Event companies and science centres want a small white humanoid robot that walks among visitors, waves and plays costumed characters. It is the size of a young child, so that it looks friendly and one person can handle it. It must step and balance without a tether while an operator steers it by radio. It greets and gestures but never grips. The ends of its arms only carry light costume pieces.

It works indoors on level, dusty stage floors, in dry air. Between shows the crew carry it unpowered by hand or hang it from a hoist hook. No wiring may show from the front. A person near it must be able to stop it, and one failed switch must not keep the motors live.

The maker is a small robotics firm with its own assembly and test room and a general workshop. Its suppliers offer castings, machining, sheet metal, extrusions, composites, printed and moulded plastics, gears, finishing, circuit assembly and catalogue parts.

| Subject | Target or limit |
|---|---|
| Output | 40 robots a year |
| Standing height | 0.8 to 1.05 m |
| Mass, ready to walk | 25 kg at most |
| Powered axes | 22: six a leg, four an arm, two in the neck |
| Step load | 380 N on one foot |
| Knee bend | at least 110° |
| Load on each arm's end | 0.5 kg, arm straight out |
| Running time on a charge | 1.3 h |
| Supply | 48 V nominal, never above 60 V |
| Emergency stop | two independent ways of cutting motor power |
| Carrying grip | at least 80 mm clear width for a hand |

## Design

**One bent leg sets the torque**

I start with the leg, because everything above it rides on it. I plan for 19.5 kg, which weighs 191 N, so the 380 N step is twice the weight on one foot. I put the hip axes 395 mm above the floor: 170 mm of thigh, 175 mm of shin and 50 mm from ankle to floor. With the neck and helmet above, the robot stands 918 mm tall.

With the knee bent 90° and the hip over the ankle, the knee stands 122 mm off the line of load. The step then asks 380 × 0.122 = 46 N m of it. At 127° the lever is 154 mm and the torque 59 N m. Sideways, each hip is 105 mm from the middle, so hip roll sees up to 380 × 0.105 = 40 N m. I want 60 N m peak at hip pitch, hip roll and knee.

The arm is much lighter work. Half a kilogram at 320 mm is 1.6 N m. Allowing 2 kg of arm at 150 mm adds 2.9 N m, so 7 N m continuous is enough.

**Two drives for twenty axes**

One drive size everywhere would be simplest. But the bought insides of a 60 N m drive weigh 0.55 kg, against 0.21 kg for one of 17 N m. Using the large one at all twelve ankle and arm places adds 4.1 kg, before the bigger housings, and I have only 5.5 kg in hand. So I draw one design in two sizes: 76 mm across and 59 mm long, and 56 by 48 mm.

Each has a frameless motor and two planetary stages, 9:1 and 4:1. The large motor's 1.9 N m peak gives 1.9 × 36 × 0.9 = 62 N m, and its 0.62 N m rating gives 20 N m, at 6500/36 = 180 rpm. The small one gives 17 N m peak and 7 N m rated at 100 rpm. The 9:1 stage alone would give at most 17 N m from the large motor, far short of the knee's need.

The output bearings carry the links directly. At the hip pitch output, 60 N m of roll torque and 380 N at 53.5 mm from the bearing's middle add up to 80 N m of tilt. Two crossed roller rings side by side take 115 N m. Hip yaw needs only the small drive's torque, but 60 N m from hip and knee tries to tilt it, and the small bearing takes 35 N m. I put the small drive behind a 30 × 55 × 10 mm bearing rated at 170 N m. That bearing can't pass through the motor's bore, so it goes in from the front under a ring nut.

Housings, hubs, covers and rotor shafts are turned from 7075-T6. In the large and small housings the bore steps up toward the rear, so almost everything enters from there. A thin stainless rod through the hollow sun gear brings the output's angle back to the driver board, which also reads the motor's angle.

**Leg links, and an ankle worked from the shin**

Hip pitch and roll cross at one point. Yaw could stand above them, but that adds its 55 mm to the height, while the thigh has room for it. The thigh frame is milled from 7075. Its 7.5 mm front plate takes the hip pitch torque in bending. Just below its window, between the screw holes, 62 mm of width is left: 6 × 60,000 / (62 × 7.5²) = 103 MPa, about a fifth of yield. The holes' edges see about twice that, so their fatigue life is still to be worked out.

The shin is two 5 mm plates, 40 mm apart. The knee's output drives the inner plate, and a ball bearing behind the knee drive carries the outer one.

For the ankle I first consider a drive on each axis. A small one holds the 380 N only 45 mm ahead of the ankle. A large one has a 38 mm radius, which leaves 12 mm above the floor, and the sole and foot plate need 14. So two small drives lie in the shin and push rods to the heel. Crank and heel arm are both 28 mm: moving together the drives pitch the foot with 34 N m, and moving against each other they roll it. Each rod carries about 17/0.028 = 607 N when it is square to its crank. With the toe fully up the levers shorten and a rod carries up to 820 N, well within its 4 kN ends. The ankle cross turns in flanged bushes. There, step and both rods together put about (380 + 1540)/2 over 8 × 5.5 mm, or 22 MPa, on a bush that bears 140.

**A trunk between two flat plates**

A trunk milled in one piece would start as a block of about 260 × 90 × 310 mm, 20 kg of aluminium. A folded box would leave the drives' seats at the mercy of its bends. I use two flat 4 mm plates of 6061, laser-cut, with milled mounts and decks dowelled between them. The bores that matter are then in small milled pieces.

The battery slides in from behind onto a floating plug. Two pins on the pack find the front plate first and take its shocks. A bent guard holds it in. Two lugs on the back plate carry a 16 mm bar for a hand or a hook.

In the neck two bought servos do the turning. A crossed roller bearing on two posts carries the head, so the yaw servo isn't bent.

**A white skin at forty a year**

Moulds for some two dozen different shells would each make 40 or 80 pieces a year, so I print them. Head and torso are resin and the others are PA12 nylon, with 2 to 3.2 mm walls. The helmet has the 3.2 mm, because the 1.6 mm visor sits in a rebate and leaves half the wall behind it. The visor is formed from smoked polycarbonate, which hides the camera but lets it see. The soles are moulded rubber.

**Power past the joints**

Each limb has one chain of four-core cable for power and data, running from drive to drive inside or behind the shells, with slack at each axis it crosses. Plugs are moulded on, so mounts and covers have slots to lay the cable in. The 48 V, 5 Ah pack feeds a fused outlet for each limb. The stop button has two contacts: one opens a contactor, the other the power board's transistors. The neck servos' 12 V isn't behind either in the model, so the stop leaves them live; it must be moved there. Each contact acts through a timer of its own on that board, a resistor and a capacitor without software, set to 1 s. In that second the computer makes the legs crouch: knees bent from straight to 90° lower the hips by 345 - 244 = 101 mm, and turn at 15 rpm of their 180. When power goes, each driver shorts its motor's windings through its three lower transistors. The driver's own supply is dead by then, so a capacitor on its board keeps their gates on for 10 s. The timers and the shorting aren't in the model yet. Braking energy goes into a resistor from 57.8 V.

**Building and servicing it**

The front plate comes first, then the hip and shoulder drives on their mounts, decks, computer and back plate. The neck follows, then legs and arms as groups, and the remaining shells close over them. The battery comes out after two hatch screws and four guard screws. A drive comes off its link as one unit, in the trunk together with its mount.

**Against the brief**

- Output, 40 a year: the processes chosen suit it, but the hours to build 20 × 40 = 800 drives a year have yet to be counted. Only visor and soles need forming tools.
- Height: met, 918 mm.
- Mass: 19.5 kg is an estimate, to be weighed; 5.5 kg is in hand.
- Axes: met, 22.
- Step load: met only in part. With the load over the ankle the knee holds it at peak on a flat foot: the ankle stops at 50°, so it takes 380 × 0.175 × sin 50° = 51 N m of 60. Full bend's 59 N m is too close to call while the gears' 90% is assumed; that must be measured. Standing on one leg at 90° takes 191 × 0.122 = 23 N m, above the knee's 20 N m rating, so it can only be brief. The ankle holds 380 N up to 34/380 = 89 mm straight ahead of its axis; nearer the toe the target is missed and the foot gives way. The toe's tip lies 125 mm ahead and asks 380 × 0.125 = 48 N m, so before release each ankle drive needs at least 24 N m peak, and more for the toe's corners, which is to be worked out. That will cost mass and room in the shin, and the model still has the small 17 N m drives there.
- Knee bend: met, 127°, with hip yaw near zero.
- Arm load: met, about 4.5 N m against 7.
- Running time: to be tested. The pack's 240 Wh allows 185 W on average.
- Supply: the full pack is at 54.6 V. The brake's peak must be tested against 60 V.
- Emergency stop: missed for the neck until its supply is moved. Two channels cut the limbs' power, each to get its own 1 s delay; both are to be tested on every robot. The button is on the back, 607 mm up.
- Grip: met, 92 mm between the lugs, with about 26 mm for fingers in front of the bar.
- Hoisting: met at rest, as each lug's lower M4 screw takes about 191 × 71/(2 × 25) = 271 N of several kN; jerks are to be tested.
- Wiring: it runs inside or behind the shells; whether any shows from the front in motion must be checked.
- Walking by radio: battery, inertial sensor and a computer with radio are aboard; balance has to be proved on the first robot.

Some weaknesses stay open. There are no brakes, so the robot sinks when power is cut and should then be held by its handle. Among visitors no hand may be there, so the stop's delay lets the legs crouch first, and the shorted windings slow the rest of the fall. For that second the motors stay live, which the buyer must be asked about, and a computer that has failed won't crouch, so the drivers must be made to do it alone. The delay, the shorting, and how the robot topples in mid-step, have to be tested before release. One large drive can draw 27 A and the pack gives 40, so the controller must share the current out. Some axes narrow each other's travel, and software has to guard that. Seals keep dust out of the drives, not water. The torso's vents and fan have no filter, so one must be added.

design.py (build123d, millimetres) builds the pieces and their assembly, and ends with product, the parts list, where each made piece names the folder of its shop programs. Its other words: bodies: what moves as one, the first standing still; joins: how the copies of a body hold; joints: a tree, each at 0 in the pose drawn; loops: pins that close a linkage; couples: gears, screws, belts and cables; cables: drawn only; order: each copy with the way it comes from, and how far; show: about six seconds of the product at work; yearly: how many are made in a year; spec: the ratings, loads, sizes and flows of such a product; drives: what moves each axis; tools: tool points with their payload; balances: it walks, flies, swims or balances; tolerances: datums, sizes and fits that matter, by piece. Part 1 of 4:

FILE: design.py
"""A child-sized walking robot with 22 axes: six a leg, four an arm, two in the neck.

Every link is drawn upright round its own joint, for the robot's left side (+x); -y is its front.
"""

import functools
import math
from bisect import bisect
from itertools import accumulate
from typing import NamedTuple

from build123d import *


# ---------------------------------------------------------------- skeleton
HIP_X = 105  # hip centre from the middle; the trunk's origin lies between the hips
THIGH = 170
SHIN = 175
ANKLE = 50  # ankle axes above the floor
SHOULDER_X, SHOULDER_Z = 200, 256
UPPER_ARM = 150
FOREARM = 170  # elbow to the pod's face
NECK_Y, NECK_Z = -6, 350  # neck pitch axis
HEAD_Z = 68  # helmet's centre above that axis

SIDES = {"right": -1, "left": 1}
# Travel of each axis alone, from standing straight; positive is forward, outward, bent or toe up
# Hip pitch ends a few degrees short of the torso's hem. Where two axes narrow each other, the controller's limit narrows too: a lifted thigh
# rolls in by 7 only, a folded knee wants the hip yaw near 0, a bent arm turns in only to the chest, a straight arm stays 3 out where it passes the thigh,
# and the ankle doesn't reach the ends of pitch and roll at once
LIMITS = {"hip pitch": (-92, 92), "hip roll": (-22, 89), "hip yaw": (-59, 59), "knee": (0, 127), "ankle pitch": (-20, 50), "ankle roll": (-20, 20),
          "shoulder pitch": (-60, 150), "shoulder roll": (-5, 100), "arm yaw": (-90, 90), "elbow": (0, 100), "neck yaw": (-50, 50), "neck pitch": (-15, 15)}
POSE = {"right": {"hip pitch": 3, "hip roll": 4, "hip yaw": 7, "knee": 21, "ankle pitch": 19, "ankle roll": 4, "shoulder pitch": -11, "shoulder roll": 10, "arm yaw": -4, "elbow": 90},
        "left": {"hip pitch": 27, "hip roll": 14, "hip yaw": 14, "knee": 67, "ankle pitch": -10, "ankle roll": 9, "shoulder pitch": -8, "shoulder roll": 13, "arm yaw": 2, "elbow": 85},
        "": {"neck yaw": 0, "neck pitch": 0}}
FOOT_HEADING = -6

X, Y, Z = Vector(1, 0, 0), Vector(0, 1, 0), Vector(0, 0, 1)

# ---------------------------------------------------------------- screws and fits
PITCH = {2: 0.4, 2.5: 0.45, 3: 0.5, 4: 0.7}  # ISO metric coarse
CLEAR = {2: 2.4, 2.5: 2.9, 3: 3.4, 4: 4.5}  # ISO 273, medium
HEAD_ROOM = {2: 4.2, 2.5: 4.8, 3: 6.2, 4: 8}
THREAD_DEPTH = 7.5
LEAD_IN = 0.4
SLIP = 0.04  # comes off a pilot
CLOSE = 0.02  # play of a drive pin, of the sun's hexagon, of the encoder rod, and round a bearing that floats
PIN_ZONE = 0.04  # true position of a jig-drilled hole for a drive pin
PIN_PRESS = 0.025  # goes on the ankle's pins, which sit in 6061: 7075 would crack under the lasting hoop stress
BEARING_FIT = 0.006  # k5 under a ball bearing
SEAT_FIT = 0.01  # N7 round a bearing
END_FLOAT = 0.2  # behind the rotor's rear bearing
CLAMP_GAP = 0.3  # an output hub ends so far inside its bearing, so that the planet carrier clamps the inner rings
GEAR_FIT = 0.08  # over a ring gear's straight knurl, which cuts into the housing at any angle and still holds when that is hot
BOND = 0.05  # comes off a glued seat
DOWEL, DOWEL_LENGTH, DOWEL_SEAT, DOWEL_SLIP = 3, 10, 6, 0.07  # ISO 2338
BALL_BEARINGS = {"688": (8, 10.6, 13.4, 16, 5), "6802": (15, 17.9, 21.1, 24, 5)}  # ISO 15: bore, the rings' facing diameters, outside, width
RING_EDGE = 0.3  # chamfer on bought rings
INSERT_D, INSERT_LENGTH = 4, 6  # the hole that a heat-set insert is melted into
BONDED_D, BONDED_HOLE = 4.6, 4.8  # a knurled insert that is glued into resin, and its hole
NUT_FLATS, NUT_T = 7, 2  # ISO 4035 M4


# ---------------------------------------------------------------- joint modules
class Module(NamedTuple):
    """A motor with two planetary stages. Its output face lies at z = 0 and all depths count back from there."""

    name: str
    d: float  # housing
    nose: float  # pilot for a mounting ring
    shoulder: float  # depth of the face behind that pilot
    screw: int
    pcd: float  # six tapped holes in both ends of the housing
    hub: float  # output bearing's bore
    race: float  # its outside
    race_width: float
    rings: int  # such bearings side by side
    race_start: float
    set_back: float  # of the reducer behind them
    hub_pcd: float
    spigot: float
    pin: float  # three drive pins, which also clock the link
    teeth: tuple  # gear modules of the first and the output stage
    faces: tuple  # and their widths
    stator: float
    stator_bore: float
    stack: float
    yoke: float  # magnet ring's bore
    sunk: float  # the rotor's rear bearing, into the stack
    lead_x: float  # where the motor's leads meet the driver board
    lead_pitch: float
    rated: float  # motor, N m
    peak: float
    rpm: float

    lip = property(lambda m: m.hub + 7)  # bore that the seal runs in
    gear_d = property(lambda m: m.stator - 1)
    shield = property(lambda m: m.stator + 1.8)
    driver = property(lambda m: m.stator - 2)
    driver_pcd = property(lambda m: m.driver - 5.6)
    socket_end = property(lambda m: m.shield / 2 + 0.1)
    race_end = property(lambda m: m.race_start + m.rings * m.race_width)
    hub_end = property(lambda m: m.race_end - CLAMP_GAP)
    gear_start = property(lambda m: m.race_end + m.set_back)
    gear_end = property(lambda m: m.gear_start + CARRIER_PLATE + sum(m.faces) + STAGE_GAP)
    stack_start = property(lambda m: m.gear_end + 5)
    stack_end = property(lambda m: m.stack_start + m.stack)
    rear_bearing = property(lambda m: m.stack_end - m.sunk)
    shield_start = property(lambda m: m.stack_end + WINDING + 0.5)
    shaft_end = property(lambda m: m.rear_bearing + 7.3)
    board = property(lambda m: m.rear_bearing + 9)
    housing_end = property(lambda m: m.board - 1)
    length = property(lambda m: m.board + 7.5)


# Static tilting moment of the output bearings: large 115 N m (two rings), small 35 N m, hip yaw 170 N m. Hip and knee put 60 N m through the first and the last
LARGE = Module("Large", d=76, nose=56, shoulder=11.5, screw=4, pcd=68, hub=40, race=51, race_width=5, rings=2, race_start=3, set_back=0, hub_pcd=30, spigot=14, pin=5,
               teeth=(0.4, 0.7), faces=(5, 6), stator=60, stator_bore=38, stack=11, yoke=30, sunk=1.5, lead_x=-24.5, lead_pitch=6, rated=0.62, peak=1.9, rpm=6500)
SMALL = Module("Small", d=56, nose=44, shoulder=9, screw=3, pcd=50, hub=30, race=41, race_width=5, rings=1, race_start=3, set_back=0, hub_pcd=22, spigot=10, pin=3.5,
               teeth=(0.3, 0.5), faces=(3.5, 4), stator=43, stator_bore=26, stack=8, yoke=20, sunk=1, lead_x=-17, lead_pitch=4.6, rated=0.22, peak=0.55, rpm=3600)
YAW = SMALL._replace(name="Yaw", nose=63, shoulder=18, race=55, race_width=10, race_start=4.5, set_back=0.5)  # the small drive behind a bearing that carries the whole leg
# Teeth of sun, planet and ring, and the number of planets: 9:1, then 4:1, case-hardened. At peak torque root and flank bear 335 and 1340 MPa
# in the large first stage, 240 and 1215 in its output stage, and at most 245 and 1145 in the small reducer
STAGES = ((16, 56, 128, 3), (25, 25, 75, 5))
RATIO = math.prod(1 + ring_teeth // sun_teeth for sun_teeth, _, ring_teeth, _ in STAGES)
NOSE_START, GEAR_NOSE = 0.5, 1.5
SPIGOT_HEIGHT, PIN_HEIGHT = 3.5, 2.5  # the pilot meets its link before the pins do
SEAL_CORD, SEAL_Z, SEAL_GROOVE, SEAL_SQUEEZE = 1, 1.45, 1.3, 0.15  # greased O-ring between hub and housing
NUT_THREAD, NUT_PITCH, NUT_RELIEF, SPANNER_PCD, SPANNER_HOLE = 58, 0.75, 1.3, 48, 3.2  # M58 x 0.75 ring nut that clamps the hip yaw bearing
WINDING = 3  # end turns beyond the stack
AIR_GAP = 0.4
SUN_SHANK, SUN_PILOT, SUN_GRIP = 5, 4.8, 5  # the shank is a hexagon, broached from the pilot hole
ENCODER_ROD, ROD_SEAT, ROD_CLEAR, POLE_RING, OUTPUT_MAGNET = 2, 10, 3.2, 20, 3  # the rod is glued in a reamed seat
BEARING_BOSS = 19
REAR_THREAD = 9
CARRIER_PLATE, STAGE_GAP, HUB_SCREW_GRIP = 3, 1, 3.5
COVER_FLOOR, COVER_SCREW_GRIP = 1.5, 5
BOARD_T, BOARD_GAP, BOARD_BOSS = 1.6, 1.8, 5  # a driver board stands on two bosses, clear of the end shield
SOCKET_L, SOCKET_W, SOCKET_H, SOCKET_GAP = 11, 13.6, 5.6, 0.15  # XT30 (2+2), right-angle; the cover's notch guides it and its plug
PLUG_L, PLUG_NOSE, PLUG_DROP, TEE_L, TEE_W = 10, 6, 2.45, 7, 22
TIE_W, TIE_T = 2.5, 0.8
LEAD_WINDOW = 6  # for the motor's leads
TRUNNION = 7


def kit(m):
    """The size whose motor, ring gear, encoders, driver and cover a module has."""
    return SMALL if m is YAW else m


def seat(origin, out, key):
    """Where a module's output face lies in a link: the way it looks, and the side of its socket (or of its first drive pin)."""
    return Plane(origin=origin, x_dir=key, z_dir=out)


# ---------------------------------------------------------------- trunk frame
FRAME_Y, FRAME_T = 41, 4  # the two trunk plates stand this far before and behind the middle
MOUNT_T = 6
HIP_FACE, SHOULDER_FACE = 59.5, 133
HIP_MOUNT_X, SHOULDER_MOUNT_X = HIP_FACE - LARGE.shoulder, SHOULDER_FACE - SMALL.shoulder
WAIST_Z, WAIST_X = 76, 63
NECK_DECK_Z, NECK_DECK_X = 266, 58
HIP_PITCH = seat((HIP_FACE, 0, 0), X, Z)
SHOULDER_PITCH = seat((SHOULDER_FACE, 0, SHOULDER_Z), X, -Z)
BATTERY_W, BATTERY_L, BATTERY_H = 84, 118, 66
TRAY_T, TRAY_H, TRAY_GAP = 1.5, 26, 0.5
BATTERY_Z = WAIST_Z + MOUNT_T + TRAY_T
BOARDS_Z = 208
DOCK_Z, DOCK_W, DOCK_H, DOCK_DEPTH, DOCK_HOLES, DOCK_FLANGE = BATTERY_Z + 24, 16, 8.5, 4, 25, 2.5  # XT60 panel plug, which the pack slides onto
POLE_X, POLE_D, POLE_DEPTH = 3.6, 3.5, 10
DOCK_FLOAT, DOCK_BOLT = 0.4, (4, 2.6, 7, 2, 3, 4)  # the plug floats on two shoulder screws: shoulder and its length, head and its height, thread and its length
GUIDE_X, GUIDE_D, GUIDE_HOLE, GUIDE_LENGTH = 32, 10, 10.2, 18  # the pack's two pins find the front plate before the plug meets, and take its shocks
FOAM_X, FOAM_W, FOAM_H, FOAM_T, FOAM_GAP = 25, 10, 46, 3, 2
GUARD_T, GUARD_H, GUARD_HALF, GUARD_INSIDE, GUARD_SCREW_X = 2, 54, 63, 44.5, 56
POWER_W, POWER_H, POWER_STANDOFF, MAIN_FUSE, LEG_FUSE = 124, 92, 8, (10, -28), (55, -19)
CONTACTOR, CONTACTOR_Z, CONTACTOR_HOLES, CONTACTOR_FOOT = 30, 190, 42, 4.5
RESISTOR_L, RESISTOR_D, RESISTOR_Z, RESISTOR_HOLES, RESISTOR_FOOT = 49, 15, 228, (39.7, 21.4), 2.5  # 50 W, aluminium-housed
HANDLE_X, HANDLE_Y, HANDLE_Z, HANDLE_D, HANDLE_T, HANDLE_FOOT = 50, 116, 252, 16, 8, (231, 263)
COMPUTER_W, COMPUTER_H, COMPUTER_D = 100, 72, 30
GROMMET_Y, GROMMET_WALL, HIP_GROMMET_Y, HIP_GROMMET_Z = 33.5, 1.75, 24, 56
LAY_IN = 1  # a grommet's slot is so much wider than its cable, whose moulded plugs don't pass the hole
LEG_CABLE, SHIN_CABLE, ARM_CABLE, SIGNAL_CABLE, TWIN_CABLE, PACK_LEAD = 6, 4, 3.5, 3, 3, 4.5
CLIP_X, CLIP_REACH, CLIP_T = 12, 7.5, 2
FAN, FAN_T, FAN_HOLES = 40, 10, 32

# ---------------------------------------------------------------- leg frame
LARGE_PAD, LARGE_LINK_T, LINK_GRIP = 23, 6.5, 4  # a link on a large output: radius, thickness, and what a sunk screw clamps
HIP_ROLL_FACE = 30
THIGH_PLATE, THIGH_HALF, THIGH_GUSSET, THIGH_FOOT = 7.5, 35, 4, 7
KNEE_TOP, KNEE_FACE = 45, -28.5
KNEE_R, KNEE_BAND_END, KNEE_PAD_T, KNEE_PAD = 41, 5, 4.5, 18
HIP_PITCH_HUB = seat((HIP_FACE - HIP_X, 0, 0), X, Y)
HIP_ROLL = seat((0, HIP_ROLL_FACE, 0), Y, -Z)
HIP_ROLL_HUB = seat((0, HIP_ROLL_FACE, 0), Y, -X)
HIP_YAW = seat((0, 0, KNEE_TOP - THIGH), -Z, X.rotate(Axis.Z, -60))
HIP_YAW_HUB = seat((0, 0, KNEE_TOP), -Z, X)
KNEE = seat((KNEE_FACE, 0, 0), -X, Y.rotate(Axis.X, 60))
KNEE_HUB = seat((KNEE_FACE, 0, 0), -X, -Z)
THIGH_FRONT = HIP_ROLL_FACE - LARGE.length - THIGH_PLATE
THIGH_FOOT_Z, THIGH_BACK = KNEE_TOP - THIGH + YAW.length, 30
SHIN_GAP, SHIN_PLATE = 20, 5  # the shin plates' inner faces from the middle; their thickness
ANKLE_FACE = SHIN_GAP + SMALL.shoulder
UPPER_ANKLE = seat((ANKLE_FACE, -14, -69), X, Y)
LOWER_ANKLE = seat((-ANKLE_FACE, 3, -124), -X, Y.rotate(Axis.X, 60))
SPACER_Y, SPACER_Z, SPACER_T, SPACER_H = (-31, 37), -120, 8, 40
CRANK, CRANK_T, CRANK_WEB, CRANK_GRIP, CRANK_SEAT, CRANK_RISE = 28, 6, 4.2, 2.5, 8, 15  # cranks and heel shaft rise by this angle when the foot is square
BALL_D, BALL_W, BALL_BORE, BALL_NECK, EYE_D, EYE_W, ROD_END, ROD_D, ROD_THREAD = 11, 9, 5, 7, 16, 4, 20, 6.5, 7
ROD_SET = 1  # a rod's lower end can be screwed in or out so far, and is locked by a nut
HEEL_BALL_X, HEEL_D, HEEL_SOCKET = ANKLE_FACE + CRANK_T + BALL_W / 2, 10, 7.5
HEEL_BOLT = (BALL_BORE - CLOSE, 16, 8, 2.5, 4, 6)  # a shoulder screw, whose shoulder goes on through the ball into the heel shaft
HEEL = Vector(0, CRANK, 0).rotate(Axis.X, CRANK_RISE)
BUSH_BORE, BUSH_D, BUSH_LENGTH, BUSH_FLANGE, BUSH_T, BUSH_PLAY = 8, 10, 5.5, 15, 1, 0.03  # ISO 3547 flanged bush: a hard step puts 20 MPa on it, and it bears 140
CROSS_T, LUG_Y, PIN_COLLAR, PIN_SEAT = 14, 14, 1, 8
CROSS_X, CROSS_Y = (face - BUSH_T - BUSH_PLAY - PIN_COLLAR for face in (SHIN_GAP, LUG_Y))
LUG_R, LUG_T, LUG_FOOT, HEEL_LUG_END = 11, 6, 10, 35.5
SOLE_T, SOLE_FLOOR, FOOT_PLATE_T = 18, 8, 6
FOOT_TOP = SOLE_FLOOR + FOOT_PLATE_T - ANKLE

# ---------------------------------------------------------------- arm frame
SMALL_PAD, SMALL_RING = 18, 29.5
SHOULDER_ROLL_FACE, SHOULDER_WEB, SMALL_LINK_T = 22, -48, 6
ARM_PLATE, ARM_FOOT_Z, ARM_NECK = 5, -37, 17
ARM_FRONT, ARM_BACK = SHOULDER_ROLL_FACE - SMALL.length - ARM_PLATE, 29
ELBOW_TOP, ELBOW_FACE, ELBOW_LEG = UPPER_ARM + ARM_FOOT_Z - SMALL.length, 24, 5
SHOULDER_PITCH_HUB = seat((SHOULDER_FACE - SHOULDER_X, 0, 0), X, Y)
SHOULDER_ROLL = seat((0, SHOULDER_ROLL_FACE, 0), Y, -X)
SHOULDER_ROLL_HUB = seat((0, SHOULDER_ROLL_FACE, 0), Y, -X)
ARM_YAW = seat((0, 0, ELBOW_TOP - UPPER_ARM), -Z, X.rotate(Axis.Z, 210))
ARM_YAW_HUB = seat((0, 0, ELBOW_TOP), -Z, X)
ELBOW = seat((ELBOW_FACE, 0, 0), X, Z)
ELBOW_HUB = seat((ELBOW_FACE, 0, 0), X, -Z)
LINK_T, LINK_HALF, LINK_BEND = 5, 17, 7.5

# ---------------------------------------------------------------- neck
SERVO_W, SERVO_NOSE, SERVO_TAIL, SERVO_T, HORN_D, HORN_T, HORN_PCD = 25, 10, 35, 35, 22, 4, 16
SERVO_SPAN = SERVO_T + 2 * (HORN_T + 0.5)  # over horn and idler
SERVO_HOLES = [(x, y) for x in (18, 30) for y in (-9, 9)]
YOKE_T, YOKE_HALF, YOKE_BEND = 3, 12, 3
YAW_HORN_Z = NECK_DECK_Z + MOUNT_T + SERVO_T + HORN_T + 0.5
SLEW_BORE, SLEW_PATH, SLEW_D, SLEW_T, SLEW_PCD, SLEW_GRIP = 10, 28, 52, 8, 42, 4.7  # the head stands on this bearing (34 N m), and the servo only turns it
NECK_SPACER_T, NECK_POST_T, NECK_POST_W = 1.5, 9, 30
NECK_YAW = seat((0, NECK_Y, YAW_HORN_Z), Z, Y)
NECK_PITCH = seat((SERVO_SPAN / 2, 0, 0), X, Z)
HEAD_BEAM_Z, HEAD_BACK, CAMERA_Y, CAMERA_Z = 38, 100, -71, 55
CAMERA_W, CAMERA_T, CAMERA_HOLES = 90, 25, 45

# ---------------------------------------------------------------- skin
WALL, TORSO_WALL, HELMET_WALL, VISOR_T = 2, 2.5, 3.2, 1.6
SEAM, SEAM_Y = 0.3, 3  # gap between front and back halves, and how far behind the widest line it runs
POST, POST_FLOOR, PLATE_FLOOR = 9, 3, 4  # screw posts inside the shells; those on the trunk plates have the thicker floor
# Rows: height, half width, front, back
HEM_Z = 50
TORSO = [(HEM_Z, 92, -71, 68, 2.8), (66, 104, -80, 79, 2.8), (103, 116, -90, 91, 2.8), (152, 125, -94, 93, 2.8), (195, 133, -92, 90, 3), (212, 141, -90, 88, 3.2),
         (228, 148, -87, 86, 3.4), (256, 149, -80, 80, 3.5), (276, 147, -70, 72, 3.5), (289, 139, -59, 62, 3.2), (299, 116, -46, 49, 2.8), (306, 88, -32, 34, 2.4), (311, 56, -16, 17, 2.2)]
NECKLINE, NECKLINE_SPREAD, ARMHOLE, HIP_ARCH = 63, 7, 27, 62  # radii; the neckline is drawn out sideways
CABLE_ARCH = 66  # the hem is raised behind the hips
PELVIS = [(-55, 38, -50, 26, 3.5), (-52, 46, -57, 38, 4), (-43, 52, -62, 51, 4.5), (-25, 54, -65, 59, 5), (10, 55, -66, 61, 5), (45, 55, -64, 60, 5), (70, 55, -58, 56, 5)]
SPEAKER_Z, SPEAKER_Y, SPEAKER_D, SPEAKER_T, SPEAKER_HOLES = -10, -57, 38, 6, (-15, -5, 5, 15)
THIGH_R = 44
THIGH_COVER = [(-128, 43, -41, 43, 3.4), (-112, 45, -44, 44, 3.6), (-70, 46, -46, 44, 4), (-30, 45, -46, 44, 4.8), (THIGH_R, THIGH_R, -46, 44, 5.5)]
SHIN_SHELL = [(-169, 44, -39, 44, 3), (-150, 50.5, -43, 50, 3.5), (-120, 53.5, -47, 55, 3.7), (-65, 54, -52, 55, 3), (-15, 53, -51, 55, 3.2), (15, 50, -48, 51, 3.1), (42, 43, -42, 44, 3)]
KNEE_NOTCH, KNEE_NOTCH_Z, EAR_R = 37, 12, 39
CALF_Y, CALF_Z = 7, -52  # where the calf cover begins
SOLE_TOE, SOLE_WAIST, SOLE_HEEL = (-66, 59), (-12, 49), (24, 55)  # y and half width
SOLE_HOLLOW = 30  # radius of the waist
# The shoe's rows run from toe to heel: y, half width, height
SHOE = [(-120.5, 7, 4), (-118, 18, 9), (-112, 30, 15), (-102, 41, 21), (-86, 51, 26), (-68, 55, 25), (-45, 52, 16), (-14, 45, 13), (24, 51, 17), (45, 46, 19), (60, 36, 17), (70, 22, 11), (74.5, 7, 4)]
SHOE_MOUTH = (-50, 46, 38)  # front, back, half width
SHOULDER_R, ARM_SEAM = 39, -62
SHOULDER_SHELL = [(ARM_SEAM, 35, -35, 35, 2.1), (-45, 36, -38, 35, 2.7), (-22, 38, -40, 36, 3.5), (SHOULDER_R, SHOULDER_R, -40, 36, 3.8)]
SLEEVE_R = 34  # round the elbow
SLEEVE = [(-38, 31, -34, 34, 4.2), (18, 31, -34, 34, 3.6), (45, 33, -34, 34, 2.6), (68, 35, -35, 35, 2.2), (UPPER_ARM + ARM_SEAM - 1, 35, -35, 35, 2.1)]
POD_FACE, POD_FACE_T, POD_SCREWS, POD_RECESS = 70, 6, 25, 36
POD = [(POD_FACE_T - FOREARM - 3, 38, -38, 38, 2), (-158, 46, -46, 46, 2), (-140, 54, -54, 54, 2), (-118, 56, -56, 56, 2), (-85, 52, -52, 52, 2.1), (-45, 44, -45, 45, 2.5), (-10, 40, -42, 42, 3.1), (24, 38, -41, 41, 3.4)]
POD_END = POD_FACE_T - FOREARM + WALL  # outside of the forearm link's bent end
HELMET_R, HELMET_H, HELMET_FULL, HELMET_NECK = 116, 105, (2.1, 2.6), 68
VISOR = [(0, 29), (18, 33), (40, 46), (63, 50), (87, 39), (102, 10), (105, -20), (97, -45), (77, -61), (42, -68), (0, -70)]  # half its outline, seen from the front
COLLAR = [(61, 273), (56, 281), (53, 292), (52, 306), (52, 330)]  # radius, height
HATCH_W, HATCH_H, BUTTON_X, BUTTON_Z, BUTTON_Y, BUTTON_D = 132, 80, 62, 212, 80, 16
CHARGE_AT = (-86, 72, 150)


# ================================================================ drawing aids
def belt(*wheels):
    """The face inside a belt that runs anticlockwise round wheels (x, y, radius): 0 is a corner, a negative radius a hollow."""
    runs = []
    for (x0, y0, r0), (x1, y1, r1) in zip(wheels, wheels[1:] + wheels[:1]):
        out = math.atan2(y1 - y0, x1 - x0) - math.acos((r0 - r1) / math.hypot(x1 - x0, y1 - y0))
        runs.append((out, Vector(x0 + r0 * math.cos(out), y0 + r0 * math.sin(out)), Vector(x1 + r1 * math.cos(out), y1 + r1 * math.sin(out))))
    edges = []
    for (x, y, r), (before, _, start), (after, end, onward) in zip(wheels, runs[-1:] + runs, runs):
        if (end - start).length > 1e-6:
            half = before + ((after - before) % math.tau - math.tau * (r < 0)) / 2
            edges.append(Edge.make_three_point_arc(start, (x + r * math.cos(half), y + r * math.sin(half)), end))
        edges.append(Edge.make_line(end, onward))
    return Face(Wire(edges))


def both(*half):
    """Wheels listed upward on the +x side, with their mirror images."""
    return (*half, *((-x, y, r) for k, (x, y, r) in reversed(list(enumerate(half))) if x or 0 < k < len(half) - 1))


def pane(x0, x1, y0, y1, r=0):
    return belt((x1 - r, y0 + r, r), (x1 - r, y1 - r, r), (x0 + r, y1 - r, r), (x0 + r, y0 + r, r))


def disc(x, y, r):
    return Face(Wire.make_circle(r, Plane(origin=(x, y, 0))))


def hexagon(flats):
    return Face(Wire.make_polygon([Vector(flats / math.sqrt(3), 0).rotate(Axis.Z, a) for a in range(0, 360, 60)]))


def slab(axis, start, end, *faces, mode=Mode.ADD):
    """Extrudes outlines along an axis. They are drawn in y, z for X; in x, z for Y; in x, y for Z."""
    plane = {"X": Plane.YZ.offset(start), "Y": Plane.XZ.offset(-start), "Z": Plane.XY.offset(start)}[axis]
    with BuildSketch(plane) as sketch:
        for face in faces:
            add(face)
    extrude(sketch.sketch, amount=abs(end - start), dir={"X": X, "Y": Y, "Z": Z}[axis] * math.copysign(1, end - start), mode=mode)


def cut(axis, start, end, *faces):
    slab(axis, start, end, *faces, mode=Mode.SUBTRACT)


def section_of(corners):
    """A turned section from (diameter, z) corners; a third number chamfers that corner."""
    points = [Vector(c[0] / 2, c[1]) for c in corners]
    out = []
    for corner, before, point, after in zip(corners, points[-1:] + points, points, points[1:] + points[:1]):
        out += [point + (p - point).normalized() * corner[2] for p in (before, after)] if len(corner) > 2 else [point]
    return out


def turned(*corners, mode=Mode.ADD):
    with BuildSketch(Plane.XZ) as sketch:
        add(Face(Wire.make_polygon(section_of(corners))))
    revolve(sketch.sketch, Axis.Z, mode=mode)


def tube(bore, outside, z0, z1):
    turned((bore, z0), (outside, z0), (outside, z1), (bore, z1))


def spots(way, *points):
    """Screw places on a joint face; each looks toward the screw's head."""
    return [Plane(origin=p, z_dir=way).location for p in points]


def circle(pcd, z=0, angles=range(30, 360, 60), on=Plane.XY, flip=False):
    return [on.location * Rot(0, 0, a) * Pos(pcd / 2, 0, z) * Rot(180 * flip, 0, 0) for a in angles]


def drill(places, d, start, end, mode=Mode.SUBTRACT):
    with Locations(*[p * Pos(0, 0, (start + end) / 2) for p in places]):
        Cylinder(d / 2, abs(end - start), mode=mode)


def tap(places, m, depth=THREAD_DEPTH):
    """Blind threads under a joint face, drilled three pitches deeper."""
    drill(places, m, 0, -depth)
    drill(places, m - PITCH[m], -depth, -depth - 3 * PITCH[m])


def clear(places, m, grip, sunk=0):
    """Clearance holes over a joint face, counterbored if the piece is thicker than the screw's grip."""
    drill(places, CLEAR[m], 0, grip)
    if sunk:
        drill(places, HEAD_ROOM[m], grip, grip + sunk)


def bore(places, d, depth):
    """A seat that goes into the piece along each place's z, with a lead-in."""
    drill(places, d, 0, depth)
    with Locations(*[p * Pos(0, 0, LEAD_IN / 2) for p in places]):
        Cone(d / 2 + LEAD_IN, d / 2, LEAD_IN, mode=Mode.SUBTRACT)


def blind_seat(places, d, depth):
    """A reamed seat, drilled a little deeper."""
    bore(places, d, depth)
    drill(places, d - 0.2, depth, depth + 0.6)


def nose_screws(m, on):
    return circle(m.pcd, -m.shoulder, on=on)


def rear_screws(m, on):
    return circle(m.pcd, -m.length, on=on, flip=True)


def hub_screws(m, on):
    return circle(m.hub_pcd, on=on)


def nose_face(m, on, thick):
    """The ring that holds a module by its nose."""
    bore([on.location * Pos(0, 0, -m.shoulder)], m.nose, thick)
    clear(nose_screws(m, on), m.screw, thick)


def hub_face(m, on, thick, grip=None):
    """A link's face on a module's output: pilot, three pins, six screws."""
    bore([on.location], m.spigot, thick)
    drill(circle(m.hub_pcd, angles=PIN_ANGLES, on=on), m.pin, 0, thick)
    clear(hub_screws(m, on), m.screw, grip or thick, thick - (grip or thick))


def section(z, half, y0, y1, n):
    """A shell's outline at one height. n: 2 an ellipse, 3 full, 6 nearly square."""
    mid, edges = (y0 + y1) / 2, []
    for way in (1, -1):
        turns = [k * math.pi / 400 for k in range(401)]
        fine = [Vector(way * half * math.copysign(abs(math.cos(t)) ** (2 / n), math.cos(t)), mid + way * (y1 - mid) * (math.sin(t) ** (2 / n) if 0 < k < 400 else 0), z) for k, t in enumerate(turns)]
        run = [0, *accumulate((b - a).length for a, b in zip(fine, fine[1:]))]
        marks = [(bisect(run, s := run[-1] * k / 12) - 1, s) for k in range(1, 12)]
        points = [fine[0], *(fine[i] + (fine[i + 1] - fine[i]) * ((s - run[i]) / (run[i + 1] - run[i])) for i, s in marks), fine[-1]]
        edges.append(Edge.make_spline(points, [Y * (way * run[-1] / 12), Y * (-way * run[-1] / 12)], parameters=list(range(13)), scale=False))
    return Wire(edges)


def barrel(row, depth):
    """Rows that close a shell's end as a barrel about y."""
    z, half, y0, y1, n = row
    mid, deep = (y0 + y1) / 2, (y1 - y0) / 2
    return [(z + depth * (1 - math.sqrt(1 - f * f)), half * f, mid - deep * (1 - 1.3 * (1 - f) ** 4), mid + deep * (1 - 1.3 * (1 - f) ** 4), n) for f in (0.12, 0.2, 0.3, 0.4, 0.5, 0.6, 0.7, 0.8, 0.87, 0.93, 0.97, 0.99, 1)]


def even(rows):
    """Rows at even steps, on curves that pass through the given ones and never overshoot them."""
    steps = [math.hypot(b[0] - a[0], max(abs(v - u) for u, v in zip(a[1:4], b[1:4]))) for a, b in zip(rows, rows[1:])]
    rates = [[(v - u) / h for u, v in zip(a, b)] for a, b, h in zip(rows, rows[1:], steps)]
    slopes = [rates[0], *([2 * p * q / (p + q) if p * q > 0 else 0 for p, q in zip(a, b)] for a, b in zip(rates, rates[1:])), rates[-1]]
    out, count = [], max(round(sum(steps) / 11), 14)
    for i in range(count):
        s, k = i * sum(steps) / (count - 1), 0
        while k < len(steps) - 1 and s > steps[k]:
            s, k = s - steps[k], k + 1
        t, h = s / steps[k], steps[k]
        out.append([(1 + 2 * t) * (1 - t) ** 2 * a + t * (1 - t) ** 2 * h * p + t * t * (3 - 2 * t) * b + t * t * (t - 1) * h * q for a, b, p, q in zip(rows[k], rows[k + 1], slopes[k], slopes[k + 1])])
    return out


def body(rows, wall=0, bottom="open", top="open"):
    """A smooth solid through rows; with a wall, the room inside it. An end is "open", "shut", or "barrel" (about y)."""
    if top == "barrel":
        z, half, y0, y1, n = rows[-1]
        rows = rows[:-1] + barrel(rows[-1], -half)[::-1]
    rows = even(rows)
    if wall:
        inner = []
        for k, (z, half, y0, y1, n) in enumerate(rows):
            a, b = rows[max(k - 1, 0)], rows[min(k + 1, len(rows) - 1)]
            slopes = [(b[1] - a[1]) / (b[0] - a[0]), (a[2] - b[2]) / (b[0] - a[0]), (b[3] - a[3]) / (b[0] - a[0])]
            rise = wall * (lean := max(slopes, key=abs)) / math.hypot(1, lean)
            inset = [wall * math.hypot(1, s) - rise * s for s in slopes]
            inner.append([z + rise, half - inset[0], y0 + inset[1], y1 - inset[2], n])
        for k, end, way in ((0, bottom, 1), (-1, top, -1)):
            inner[k][0] = rows[k][0] + way * (-0.5 if end == "open" else wall)
        rows = inner
    return Solid.make_loft([section(*row) for row in rows])


def hollow(outside, room, posts=(), length=150):
    """A shell: its outer body less its room, with posts left standing in the room over each screw place."""
    with BuildPart() as inside:
        add(room)
        if posts:
            drill(posts, POST, 0, length)
    add(outside)
    add(inside.part, mode=Mode.SUBTRACT)


def keep(way, y):
    """Keeps the front (-1) or the back (1) of a shell."""
    slab("Y", y, way * 200, pane(-200, 200, -400, 400), mode=Mode.INTERSECT)


def mirrored(piece):
    with BuildPart() as other:
        add(piece.mirror(Plane.YZ))
    return other.part


# ================================================================ screw places
PIN_ANGLES, BETWEEN_PINS, BOARD_ANGLES = (0, 120, 240), (60, 180, 300), (90, 270)


def plate_screws(way, *points):
    """Through the front (-1) or back (1) trunk plate, on both sides of the middle."""
    return spots(Y * way, *((s * x, way * FRAME_Y, z) for x, z in points for s in (-1, 1)))


def on_plate(way, *points):
    return [p * Pos(0, 0, FRAME_T) for p in plate_screws(way, *points)]


def edge_screws(*points):
    return [p for way in (-1, 1) for p in spots(Y * way, *((x, way * FRAME_Y, z) for x, z in points))]


def mirror_pairs(points):
    return [(s * x, z) for x, z in points for s in (1, -1)]


def dowel_seats(*points):
    blind_seat(turned_round(edge_screws(*points)), DOWEL, DOWEL_SEAT)


HIP_EDGE = [(HIP_MOUNT_X + MOUNT_T / 2, z) for z in (15, 40, 64)]
SHOULDER_EDGE = [(SHOULDER_MOUNT_X + MOUNT_T / 2, SHOULDER_Z + z) for z in (-10, 10)]
WAIST_EDGE, NECK_EDGE = [(WAIST_X - 5, WAIST_Z + MOUNT_T / 2)], [(x, NECK_DECK_Z + MOUNT_T / 2) for x in (20, 50)]
FRAME_SCREWS = {way: plate_screws(way, *HIP_EDGE, *SHOULDER_EDGE, *WAIST_EDGE, *NECK_EDGE) for way in (-1, 1)}
HIP_DOWELS, SHOULDER_DOWELS = [(HIP_EDGE[0][0], z) for z in (27, 52)], [(SHOULDER_EDGE[0][0], SHOULDER_Z - 17)]
WAIST_DOWELS, NECK_DOWELS = [(50, WAIST_EDGE[0][1])], [(35, NECK_EDGE[0][1])]
FRAME_DOWELS = {way: plate_screws(way, *HIP_DOWELS, *SHOULDER_DOWELS, *WAIST_DOWELS, *NECK_DOWELS) for way in (-1, 1)}
WAIST_SCREWS = spots(Z, *((s * (HIP_MOUNT_X + MOUNT_T / 2), y, WAIST_Z) for s in (1, -1) for y in (-22, 22)))
TRAY_SCREWS = spots(Z, *((0, y, WAIST_Z + MOUNT_T) for y in (-28, 28)))
DOCK_SCREWS = on_plate(-1, (DOCK_HOLES / 2, DOCK_Z))
CLIP_SCREWS = [Pos(s * CLIP_X, 0, THIGH_FOOT_Z + THIGH_FOOT) * Rot(0, 0, 90 - 90 * s) for s in (-1, 1)]
CONTACTOR_SCREWS = on_plate(-1, (CONTACTOR_HOLES / 2, CONTACTOR_Z))
RESISTOR_SCREWS = spots(-Y, *((s * RESISTOR_HOLES[0] / 2, -FRAME_Y - FRAME_T, RESISTOR_Z + s * RESISTOR_HOLES[1] / 2) for s in (-1, 1)))
GUARD_SCREWS = on_plate(1, *((GUARD_SCREW_X, BATTERY_Z + BATTERY_H / 2 + z) for z in (-20, 20)))
HANDLE_FOOT_SCREWS = spots(-Y, *((0, FRAME_Y + FRAME_T, z) for z in (HANDLE_FOOT[0] + 7, HANDLE_FOOT[1] - 7)))
HANDLE_SCREWS = [Pos(s * HANDLE_X, 0, 0) * p for s in (-1, 1) for p in HANDLE_FOOT_SCREWS]
SLEW_X, SLEW_Y = SLEW_PCD / 2 * math.cos(math.radians(30)), SLEW_PCD / 4
NECK_POST_FEET, NECK_POST_TOPS = (spots(way, *((0, NECK_Y + s * SLEW_Y, z) for s in (-1, 1))) for way, z in ((-Z, NECK_DECK_Z + MOUNT_T), (Z, YAW_HORN_Z)))
NECK_FEET, NECK_TOPS = ([Pos(s * SLEW_X, 0, 0) * p for s in (-1, 1) for p in places] for places in (NECK_POST_FEET, NECK_POST_TOPS))
IMU_SCREWS = spots(-Z, *((x, 0, WAIST_Z) for x in (-15, 15)))
BOARD_CORNERS = [(42, BOARDS_Z + z) for z in (-28, 28)]
COMPUTER_SCREWS, STANDOFFS = plate_screws(-1, *BOARD_CORNERS), plate_screws(1, *BOARD_CORNERS)
FAN_SCREWS = on_plate(1, *((FAN_HOLES / 2, BOARDS_Z + s * FAN_HOLES / 2) for s in (-1, 1)))
CHEST_SCREWS = on_plate(-1, (116, 250), (116, 233))
BACK_SCREWS = on_plate(1, (116, 250), (56, 168))
TORSO_SEAM = spots(Y, *((x, SEAM_Y, 100) for x in (-100, 100)))
HATCH_THREADS = on_plate(1, (GUARD_SCREW_X, BATTERY_Z + BATTERY_H / 2))
HATCH_SCREWS = [p * Pos(0, 0, GUARD_T) for p in HATCH_THREADS]
PELVIS_SCREWS = {way: on_plate(way, (30, 60)) for way in (-1, 1)}
COLLAR_SCREWS = spots(Z, *((x, NECK_Y, NECK_DECK_Z + MOUNT_T) for x in (-45, 45)))
BUTTONS = spots(Y, *((x, BUTTON_Y, BUTTON_Z) for x in (-BUTTON_X, BUTTON_X)), CHARGE_AT)
THIGH_RESTS = spots(-Y, *((x, THIGH_FRONT, -54) for x in (-22, 22)))
THIGH_SCREWS = spots(Y, *((x, THIGH_BACK, THIGH_FOOT_Z + THIGH_FOOT / 2) for x in (-9, 9)))
THIGH_SEAM = spots(Y, (-36, 0, -92), (40, 0, -52))  # the leg's cable swings under the outer one
SPACER_ENDS = [p for s in (-1, 1) for p in spots(X * s, *((s * SHIN_GAP, 0, z) for z in (-5, 5)))]
SPACER_FACE = spots(-Y, *((x, -SPACER_T / 2, z) for x in (-14, 14) for z in (-14, 14)))
SPACERS = [Pos(0, SPACER_Y[0], SPACER_Z), Pos(0, SPACER_Y[1], SPACER_Z) * Rot(0, 0, 180)]
SHIN_SCREWS = {way: [spacer * p for p in SPACER_FACE] for way, spacer in zip((-1, 1), SPACERS)}
LUG_SCREWS = {way: spots(-Z, *((x, y, FOOT_TOP) for x in (-6, 6))) for way, y in ((-1, -LUG_Y - LUG_FOOT / 2), (1, (LUG_Y + HEEL_LUG_END) / 2))}
SHOE_SCREWS = spots(-Z, *((s * x, y, FOOT_TOP) for x, y in ((28, -85), (16, 60)) for s in (-1, 1)))
SHOULDER_SCREWS, SHOULDER_GRIP = circle(SMALL.pcd, -SMALL.length - ARM_PLATE, range(0, 360, 60), SHOULDER_ROLL, flip=True), 2
ARM_SCREWS = spots(Y, *((x, ARM_BACK, ARM_FOOT_Z + SMALL_LINK_T / 2) for x in (-6, 6)))
SLEEVE_RESTS, SLEEVE_SCREWS = (spots(Y * way, *((x, way * SMALL_PAD, ELBOW_TOP - SMALL_LINK_T / 2) for x in (-12, 12))) for way in (-1, 1))
SLEEVE_SEAM = spots(Y, *((x, 3, 44) for x in (-7, 7)))
POD_PLACES = circle(POD_SCREWS, POD_END, flip=True)
HORN_ANGLES = (45, 135, 225, 315)
HELMET_SCREWS = spots(Y, *((x, HEAD_BACK, z) for x in (-17, 17) for z in (48, 70)))
HELMET_SEAM = spots(Y, *((s * x, SEAM_Y, HEAD_Z + z) for x, z in ((42, 87), (98, -50)) for s in (-1, 1)))
CAMERA_SCREWS = spots(Y, *((s * CAMERA_HOLES / 2, CAMERA_Y, CAMERA_Z) for s in (-1, 1)))


def servo_screws(on, face):
    """The four holes in a servo's horn side (1) or idler side (-1)."""
    return [on.location * Pos(x, y, (face * SERVO_T - SERVO_SPAN) / 2) * Rot(90 - 90 * face, 0, 0) for x, y in SERVO_HOLES]


def spacer_screws(s):
    return spots(X * s, *((s * SHIN_GAP, y, SPACER_Z + z) for y in SPACER_Y for z in (-5, 5)))


# ================================================================ skin
def egg(wall=0):
    """The helmet's body, or what lies so far inside it."""
    r, h = HELMET_R - wall, HELMET_H - wall
    points = []
    for a in map(math.radians, range(-90, 91, 10)):
        n = HELMET_FULL[a < 0]
        reach = (abs(math.cos(a) / r) ** n + abs(math.sin(a) / h) ** n) ** (-1 / n)
        points.append((round(reach * math.cos(a), 6), HEAD_Z + reach * math.sin(a)))
    with BuildPart() as solid:
        with BuildSketch(Plane.XZ.rotated((0, 0, 90))):
            with BuildLine():
                Spline(*points, tangents=((1, 0), (-1, 0)))
                Line(points[-1], points[0])
            make_face()
        revolve(axis=Axis.Z)
    return solid.part


VISOR_APEX = Vector(0, 40, HEAD_Z - 10)


def visor_outline(grow, y):
    """The visor's outline, grown or shrunk, as it spreads from a point behind the helmet's middle to this y."""
    rim = []
    for x, z in VISOR + [(-x, z) for x, z in VISOR[-2:0:-1]]:
        n = HELMET_FULL[z < 0]
        r = HELMET_R * (1 - abs(z / HELMET_H) ** n) ** (1 / n)
        rim.append(Vector(x, -math.sqrt(r * r - x * x), HEAD_Z + z))
    rim = [p - (after - before).cross(p - VISOR_APEX).normalized() * grow for before, p, after in zip(rim[-1:] + rim, rim, rim[1:] + rim[:1])]
    return [VISOR_APEX + (p - VISOR_APEX) * ((y - VISOR_APEX.Y) / (p.Y - VISOR_APEX.Y)) for p in rim]


def visor_cone(grow):
    return Solid.make_loft([Wire(Edge.make_spline(visor_outline(grow, y), periodic=True)) for y in (-15, -130)], ruled=True)


def make_visor():  # formed from smoked polycarbonate sheet: it looks black from outside, and the camera sees through it
    inside, outline = egg(VISOR_T - 0.1), visor_outline(-SEAM, -130)
    side = [p for p in Edge.make_spline(outline, periodic=True).positions([k / 80 for k in range(80)]) if p.X > 4]
    foot = [min((p for p, _ in inside.find_intersection_points(Axis(VISOR_APEX, aim - VISOR_APEX))), key=lambda p: p.Y) for aim in (outline[0], *side, outline[len(VISOR) - 1])]
    with BuildPart() as visor:
        add(egg())
        add(inside, mode=Mode.SUBTRACT)
        with BuildSketch(Plane.XZ):  # trimmed from the front, a seam inside the rebate's foot
            with BuildLine():
                half = Spline(*((round(p.X, 2), p.Z) for p in foot))
                mirror(half, Plane.YZ)
            make_face()
        extrude(amount=2 * HELMET_R, mode=Mode.INTERSECT)
    return visor.part


def seam_inserts(places, hole=INSERT_D):
    drill(places, hole, 0, -INSERT_LENGTH - 3)


def turned_round(places):
    return [p * Rot(180, 0, 0) for p in places]


def seam_posts(places, way):
    """Where the two halves are screwed together from behind: the posts of the front (-1) or the back (1)."""
    return turned_round([p * Pos(0, 0, 1) for p in places]) if way < 0 else [p * Pos(0, 0, -1) for p in places]


def make_helmet_front():
    with BuildPart() as rebate:
        add(visor_cone(0))
        add(egg(VISOR_T), mode=Mode.SUBTRACT)
    with BuildPart() as front:
        hollow(egg(), egg(HELMET_WALL), seam_posts(HELMET_SEAM, -1))
        keep(-1, SEAM_Y)
        cut("Z", -50, 0, disc(0, 0, HELMET_NECK))
        add(rebate.part, mode=Mode.SUBTRACT)
        add(visor_cone(-5), mode=Mode.SUBTRACT)
        seam_inserts(HELMET_SEAM, BONDED_HOLE)
    return front.part


def make_helmet_back():
    with BuildPart() as back:
        hollow(egg(), egg(HELMET_WALL), HELMET_SCREWS + seam_posts(HELMET_SEAM, 1))
        keep(1, SEAM_Y)
        cut("Z", -50, 0, disc(0, 0, HELMET_NECK))
        clear(HELMET_SCREWS + HELMET_SEAM, 3, POST_FLOOR, 120)
    return back.part


def make_collar():
    (base_r, base_z), (top_r, top_z), deck, wall = COLLAR[0], COLLAR[-1], NECK_DECK_Z + MOUNT_T, 2.4
    with BuildPart() as collar:
        with BuildSketch(Plane.XZ.offset(-NECK_Y)):
            with BuildLine():
                Spline(*COLLAR)
                Spline(*[(r - wall, z) for r, z in COLLAR])
                Line(COLLAR[0], (base_r - wall, base_z))
                Line(COLLAR[-1], (top_r - wall, top_z))
            make_face()
        revolve(axis=Axis((0, NECK_Y, 0), Z))
        for s in (-1, 1):  # two feet inside
            slab("Z", deck, deck + POST_FLOOR, belt((s * 45, NECK_Y, 5), (s * 54, NECK_Y, 5.5)))
        cut("Z", deck, deck + 2.4, *(pane(-70, 70, *sorted((s * (FRAME_Y - 0.5), s * (FRAME_Y + FRAME_T + 0.5)))) for s in (-1, 1)))  # over the trunk plates
        clear(COLLAR_SCREWS, 3, POST_FLOOR)
    return collar.part


@functools.cache
def torso(wall=0):
    return body(TORSO, wall, top="shut")


def torso_openings():
    cut("Z", 262, 330, belt((NECKLINE_SPREAD, NECK_Y, NECKLINE), (-NECKLINE_SPREAD, NECK_Y, NECKLINE)))
    for s in (-1, 1):
        cut("X", s * 125, s * 160, disc(0, SHOULDER_Z, ARMHOLE))
        cut("X", s * 70, s * 130, disc(0, 0, HIP_ARCH))


def hatch_outline(gap=0):
    z = BATTERY_Z + BATTERY_H / 2
    return pane(gap - HATCH_W / 2, HATCH_W / 2 - gap, z - HATCH_H / 2 + gap, z + HATCH_H / 2 - gap, 8 - gap)


def make_chest_shell():
    with BuildPart() as chest:
        hollow(torso(), torso(TORSO_WALL), CHEST_SCREWS + seam_posts(TORSO_SEAM, -1))
        keep(-1, SEAM_Y)
        torso_openings()
        clear(CHEST_SCREWS, 3, PLATE_FLOOR, 80)
        seam_inserts(TORSO_SEAM, BONDED_HOLE)
    return chest.part


def make_back_shell():
    with BuildPart() as room:
        add(torso(TORSO_WALL))
        drill(BUTTONS, BUTTON_D + 14, -POST_FLOOR, 30)
    with BuildPart() as back:
        hollow(torso(), room.part, BACK_SCREWS + seam_posts(TORSO_SEAM, 1))
        keep(1, SEAM_Y)
        torso_openings()
        clear(BACK_SCREWS, 3, PLATE_FLOOR, 100)
        clear(TORSO_SEAM, 3, POST_FLOOR, 100)
        drill(BUTTONS, BUTTON_D + 9, 0, 30)
        drill(BUTTONS, BUTTON_D + 0.4, -10, 0)
        cut("Y", 50, 120, hatch_outline())
        cut("Y", 20, 120, *(pane(*sorted((s * 62, s * 130)), 0, CABLE_ARCH, 10) for s in (-1, 1)))  # the legs' cables pass here
        cut("Y", 70, 120, *(pane(-28, 28, z - 2, z + 2, 1.9) for z in range(BOARDS_Z - 24, BOARDS_Z + 25, 8)))  # vents
        cut("Y", 50, 120, *(pane(x - HANDLE_T / 2 - 1, x + HANDLE_T / 2 + 1, HANDLE_FOOT[0] - 1, HANDLE_FOOT[1] + 1, 1) for x in (-HANDLE_X, HANDLE_X)))
    return back.part


def foam_outline(x):
    z = BATTERY_Z + BATTERY_H / 2
    return pane(x - FOAM_W / 2, x + FOAM_W / 2, z - FOAM_H / 2, z + FOAM_H / 2)


FOAM_Y = BATTERY_L - FRAME_Y + FOAM_GAP


def make_battery_hatch():
    with BuildPart() as hatch:
        hollow(torso(), torso(TORSO_WALL), HATCH_SCREWS)
        slab("Y", FRAME_Y, 120, hatch_outline(0.4), mode=Mode.INTERSECT)
        clear(HATCH_SCREWS, 3, PLATE_FLOOR, 80)
    return hatch.part


def pelvis_cover(way):
    inward = math.radians(-LIMITS["hip roll"][0])
    flank, low = HIP_X - (THIGH_R + 3.5) / math.cos(inward), -70
    with BuildPart() as room:
        add(body(PELVIS, WALL, bottom="shut"))
        drill(on_plate(way, (38, 22)), POST - 3, 0, 40)  # rests on the trunk plate
        if way < 0:
            cut("Y", SPEAKER_Y + 3, -80, disc(0, SPEAKER_Z, SPEAKER_D / 2 + 2.5))
    with BuildPart() as cover:
        hollow(body(PELVIS), room.part, PELVIS_SCREWS[way])
        keep(way, SEAM_Y + way * SEAM / 2)
        for s in (-1, 1):
            cut("X", s * 43, s * 70, belt((0, 2, 48), (0, 90, 48)))
            cut("Y", -46, 44, belt(*[(s * x, z, 0) for x, z in ((flank, 0), (flank + low * math.tan(inward), low), (70, low), (70, 0))][::s]))  # the thigh rolls in here
        clear(PELVIS_SCREWS[way], 3, PLATE_FLOOR, 40)
        if way < 0:
            cut("Y", SPEAKER_Y, -50, disc(0, SPEAKER_Z, SPEAKER_D / 2 + 0.3))
            cut("Y", SPEAKER_Y - 2, -50, disc(0, SPEAKER_Z, SPEAKER_D / 2 - 1.5))
            cut("Y", -50, -80, *(disc(x, SPEAKER_Z, 2) for x in SPEAKER_HOLES))
    return cover.part


def make_pelvis_front():
    return pelvis_cover(-1)


def make_pelvis_back():
    return pelvis_cover(1)

@functools.cache
def thigh_cover(way):
    with BuildPart() as cover:
        hollow(body(THIGH_COVER, top="barrel"), body(THIGH_COVER, WALL, top="barrel"), (THIGH_RESTS if way < 0 else THIGH_SCREWS) + seam_posts(THIGH_SEAM, way))
        keep(way, 0)
        cut("Y", -LARGE.nose / 2 - 1, HIP_ROLL_FACE + LARGE_LINK_T + 2, belt((0, 0, 26), (70, 45, 0), (60, 90, 0), (-90, 90, 0), (-90, -64, 0), (-30, -48, 0)))  # the hip bracket swings here
        cut("X", -33, -60, pane(-38, 28, -62, -16, 6))  # clears the hip pitch module
        if way < 0:
            seam_inserts(THIGH_SEAM)
        else:
            clear(THIGH_SCREWS + THIGH_SEAM, 3, POST_FLOOR, 50)
            cut("Y", 20, 60, belt((-24, -54, 6), (-12, -54, 6)), pane(-60, -24, -53.5, -48))  # cable way; the cable is pressed in from the side
            cut("X", -60, 60, belt((7, -130, 0), (50, -130, 0), (50, -90, 0)))  # clears the folded shin
    return cover.part


def make_left_thigh_front():
    return thigh_cover(-1)


def make_left_thigh_back():
    return thigh_cover(1)


def make_right_thigh_front():
    return mirrored(thigh_cover(-1))


def make_right_thigh_back():
    return mirrored(thigh_cover(1))


def shin_shell(way):
    with BuildPart() as shell:
        hollow(body(SHIN_SHELL), body(SHIN_SHELL, WALL), SHIN_SCREWS[way])
        # From the side: round ears at the knee, and the back left open for the thigh and the heel
        slab("X", -70, 70, belt((-70, -180, 0), (-6, -180, 0), (34, -156, -16), (80, -134, 0), (80, -127, 0), (52, -58, -24), (0, 0, EAR_R), (-70, KNEE_NOTCH_Z - 4, 0)), mode=Mode.INTERSECT)
        cut("Y", -70, 0, pane(-KNEE_NOTCH, KNEE_NOTCH, KNEE_NOTCH_Z, 70, 9))
        slab("X", -70, 70, pane(CALF_Y + way * SEAM / 2, 90, -200, CALF_Z - way * SEAM / 2, 12), mode=Mode.SUBTRACT if way < 0 else Mode.INTERSECT)
        clear(SHIN_SCREWS[way], 3, POST_FLOOR, 40)
    return shell.part


def make_shin_front():
    return shin_shell(-1)


def make_shin_back():
    return shin_shell(1)


def footprint():
    (toe, toe_r), (waist, half), (heel, heel_r) = SOLE_TOE, SOLE_WAIST, SOLE_HEEL
    return belt(*both((0, toe, toe_r), (half + SOLE_HOLLOW, waist, -SOLE_HOLLOW), (0, heel, heel_r)))


def foot_plate_outline(gap=0):
    return belt(*both((18, -88, 22 + gap), (14, 50, 18 + gap)))


def make_sole():
    with BuildPart() as sole:
        slab("Z", -ANKLE, SOLE_T - ANKLE, footprint())
        fillet(sole.edges().group_by(Axis.Z)[0], 6)
        fillet(sole.edges().group_by(Axis.Z)[-1], 2)
        cut("Z", SOLE_FLOOR - ANKLE, 0, foot_plate_outline(0.3))
        for places, m in ((LUG_SCREWS[-1] + LUG_SCREWS[1], 4), (SHOE_SCREWS, 3)):  # the foot's screws come out through the sole
            drill(places, HEAD_ROOM[m], 0, SOLE_T)
    return sole.part


def shoe_body(wall=0):
    return body([(y, half, -high, high, 2.6) for y, half, high in SHOE], wall, "shut", "shut").rotate(Axis.X, -90).translate((0, 0, SOLE_T - ANKLE - 2))


def make_shoe():
    front, back, half = SHOE_MOUTH
    with BuildPart() as shoe:
        hollow(shoe_body(), shoe_body(WALL), turned_round(SHOE_SCREWS))
        cut("Z", SOLE_T - ANKLE, -90, pane(-90, 90, -150, 150))
        drill(SHOE_SCREWS, POST, 0, -4, Mode.ADD)
        cut("Z", FOOT_TOP, 20, pane(-half, half, front, back, 22))
        seam_inserts(SHOE_SCREWS)
    return shoe.part


@functools.cache
def shoulder_shell(way):
    swing = belt((0, 0, SMALL_PAD + 3), (55, 40, 0), (45, 70, 0), (-70, 70, 0), (-70, -42, 0))  # of the shoulder bracket
    with BuildPart() as front:
        slab("Y", -60, 1, pane(-60, 60, -80, 60))
        slab("Y", 0, SHOULDER_ROLL_FACE - 1.5, swing)
    with BuildPart() as shell:
        hollow(body(SHOULDER_SHELL, top="barrel"), body(SHOULDER_SHELL, WALL, top="barrel"), SHOULDER_SCREWS if way < 0 else ARM_SCREWS)
        if way < 0:
            add(front.part, mode=Mode.INTERSECT)
            clear(SHOULDER_SCREWS, 3, SHOULDER_GRIP, 30)
        else:
            keep(1, 1 + SEAM)
            cut("Y", 0, SHOULDER_ROLL_FACE + SMALL_LINK_T + 1.5, Face(swing.outer_wire().offset_2d(SEAM)))
            clear(ARM_SCREWS, 3, POST_FLOOR, 30)
    return shell.part


def make_left_shoulder_front():
    return shoulder_shell(-1)


def make_left_shoulder_back():
    return shoulder_shell(1)


def make_right_shoulder_front():
    return mirrored(shoulder_shell(-1))


def make_right_shoulder_back():
    return mirrored(shoulder_shell(1))


def sleeve_body(wall=0):
    with BuildPart() as solid:
        add(body(SLEEVE, wall))
        slab("X", -50, 50, belt((0, 0, SLEEVE_R - 0.3 - wall), (60 - wall, 120, 0), (wall - 60, 120, 0)), mode=Mode.INTERSECT)
    return solid.part


def sleeve(way):
    """Half of the upper arm's lower shell, which turns with the elbow."""
    with BuildPart() as shell:
        hollow(sleeve_body(), sleeve_body(WALL), (SLEEVE_RESTS if way < 0 else SLEEVE_SCREWS) + seam_posts(SLEEVE_SEAM, way))
        keep(way, SLEEVE_SEAM[0].position.Y)
        cut("Z", ELBOW_TOP + 0.3, ELBOW_TOP + 5, disc(0, 0, SMALL.nose / 2 + 1))
        for s in (-1, 1):  # the forearm link swings here
            cut("X", s * (ELBOW_FACE - 2), s * 50, pane(-50, 50, -50, 25))
        if way < 0:
            seam_inserts(SLEEVE_SEAM)
        else:
            clear(SLEEVE_SCREWS + SLEEVE_SEAM, 3, POST_FLOOR, 40)
    return shell.part


def make_sleeve_front():
    return sleeve(-1)


def make_sleeve_back():
    return sleeve(1)


def make_pod_shell():
    with BuildPart() as room:
        add(body(POD, WALL, bottom="shut"))
        cut("Z", -FOREARM, POD_END, disc(0, 0, 60))
        for s in (-1, 1):  # a rib each side bears on the forearm link
            cut("X", s * (ELBOW_FACE + LINK_T + 0.3), s * 70, pane(-1.5, 1.5, -110, -45))
    with BuildPart() as pod:
        hollow(body(POD), room.part)
        slab("X", -70, 70, belt((-80, -180, 0), (80, -180, 0), (80, -22, 0), (0, -6, 27), (-80, -62, 0)), mode=Mode.INTERSECT)
        cut("Y", -70, 0, pane(-35, 35, -45, 40, 8))  # the upper arm folds in here
        cut("Z", -FOREARM, POD_END - WALL, disc(0, 0, POD_FACE / 2 + 0.3))
        clear(POD_PLACES, 3, WALL)
    return pod.part


POD_FACE_SECTION = [(5, 0), (POD_FACE, 0, 0.5), (POD_FACE, POD_FACE_T, 1.5), (POD_RECESS + 4, POD_FACE_T), (POD_RECESS, POD_FACE_T - 2), (12, POD_FACE_T - 2), (12, 2), (5, 2)]


def make_pod_face():
    with BuildPart() as face:
        turned(*POD_FACE_SECTION)
        clear(circle(POD_SCREWS), 3, POD_FACE_T)
    return face.part


# ================================================================ joint modules
def housing_section(m):
    """Its bore steps up toward the rear: output bearing, ring gear, stator, end shield. The ring gear clamps the bearing against the lip."""
    step = 0.2 - m.gear_start - GEAR_NOSE
    return [(m.lip, -NOSE_START, 0.3), (m.nose - SLIP, -NOSE_START, LEAD_IN), (m.nose - SLIP, -m.shoulder), (m.d, -m.shoulder, LEAD_IN), *housing_rear(m),
            *((d, step) for d in sorted({m.gear_d, m.race + 1}, reverse=True)), (m.race - SEAT_FIT, step + 0.5), (m.race - SEAT_FIT, -m.race_start), (m.lip, -m.race_start)]


def housing_rear(m):
    return [(m.d, -m.housing_end, LEAD_IN), (m.shield, -m.housing_end, LEAD_IN), (m.shield, -m.shield_start), (m.stator, -m.shield_start, 0.3), (m.stator, -m.stack_start), (m.gear_d, -m.stack_start)]


def yaw_housing_section(thread=NUT_THREAD):
    """The bearing is too large to pass the motor's bore: it goes in from the front, under a ring nut."""
    m, neck, shoulder = YAW, SMALL.race + 0.1, YAW.race - 8
    step, relief = -m.gear_start - GEAR_NOSE, -m.race_start - NUT_RELIEF
    return [(thread, -NOSE_START), (m.nose, -NOSE_START, LEAD_IN), (m.nose, -m.shoulder), (m.d, (m.d - m.nose) / 2 - m.shoulder), *housing_rear(m), (m.gear_d, step), (neck, step), (neck, -m.gear_start),
            (shoulder, -m.gear_start), (shoulder, -m.race_end), (m.race - SEAT_FIT, -m.race_end), (m.race - SEAT_FIT, relief, LEAD_IN), (thread, relief)]


def housing(m):
    with BuildPart() as part:
        if m is YAW:
            turned(*yaw_housing_section())
        else:
            turned(*housing_section(m))
            tap(nose_screws(m, Plane.XY), m.screw)
        tap(circle(m.pcd, -m.housing_end, flip=True), m.screw, REAR_THREAD)
        tap(circle(m.pcd, -m.housing_end, BETWEEN_PINS, flip=True), 2, 6)
    return part.part
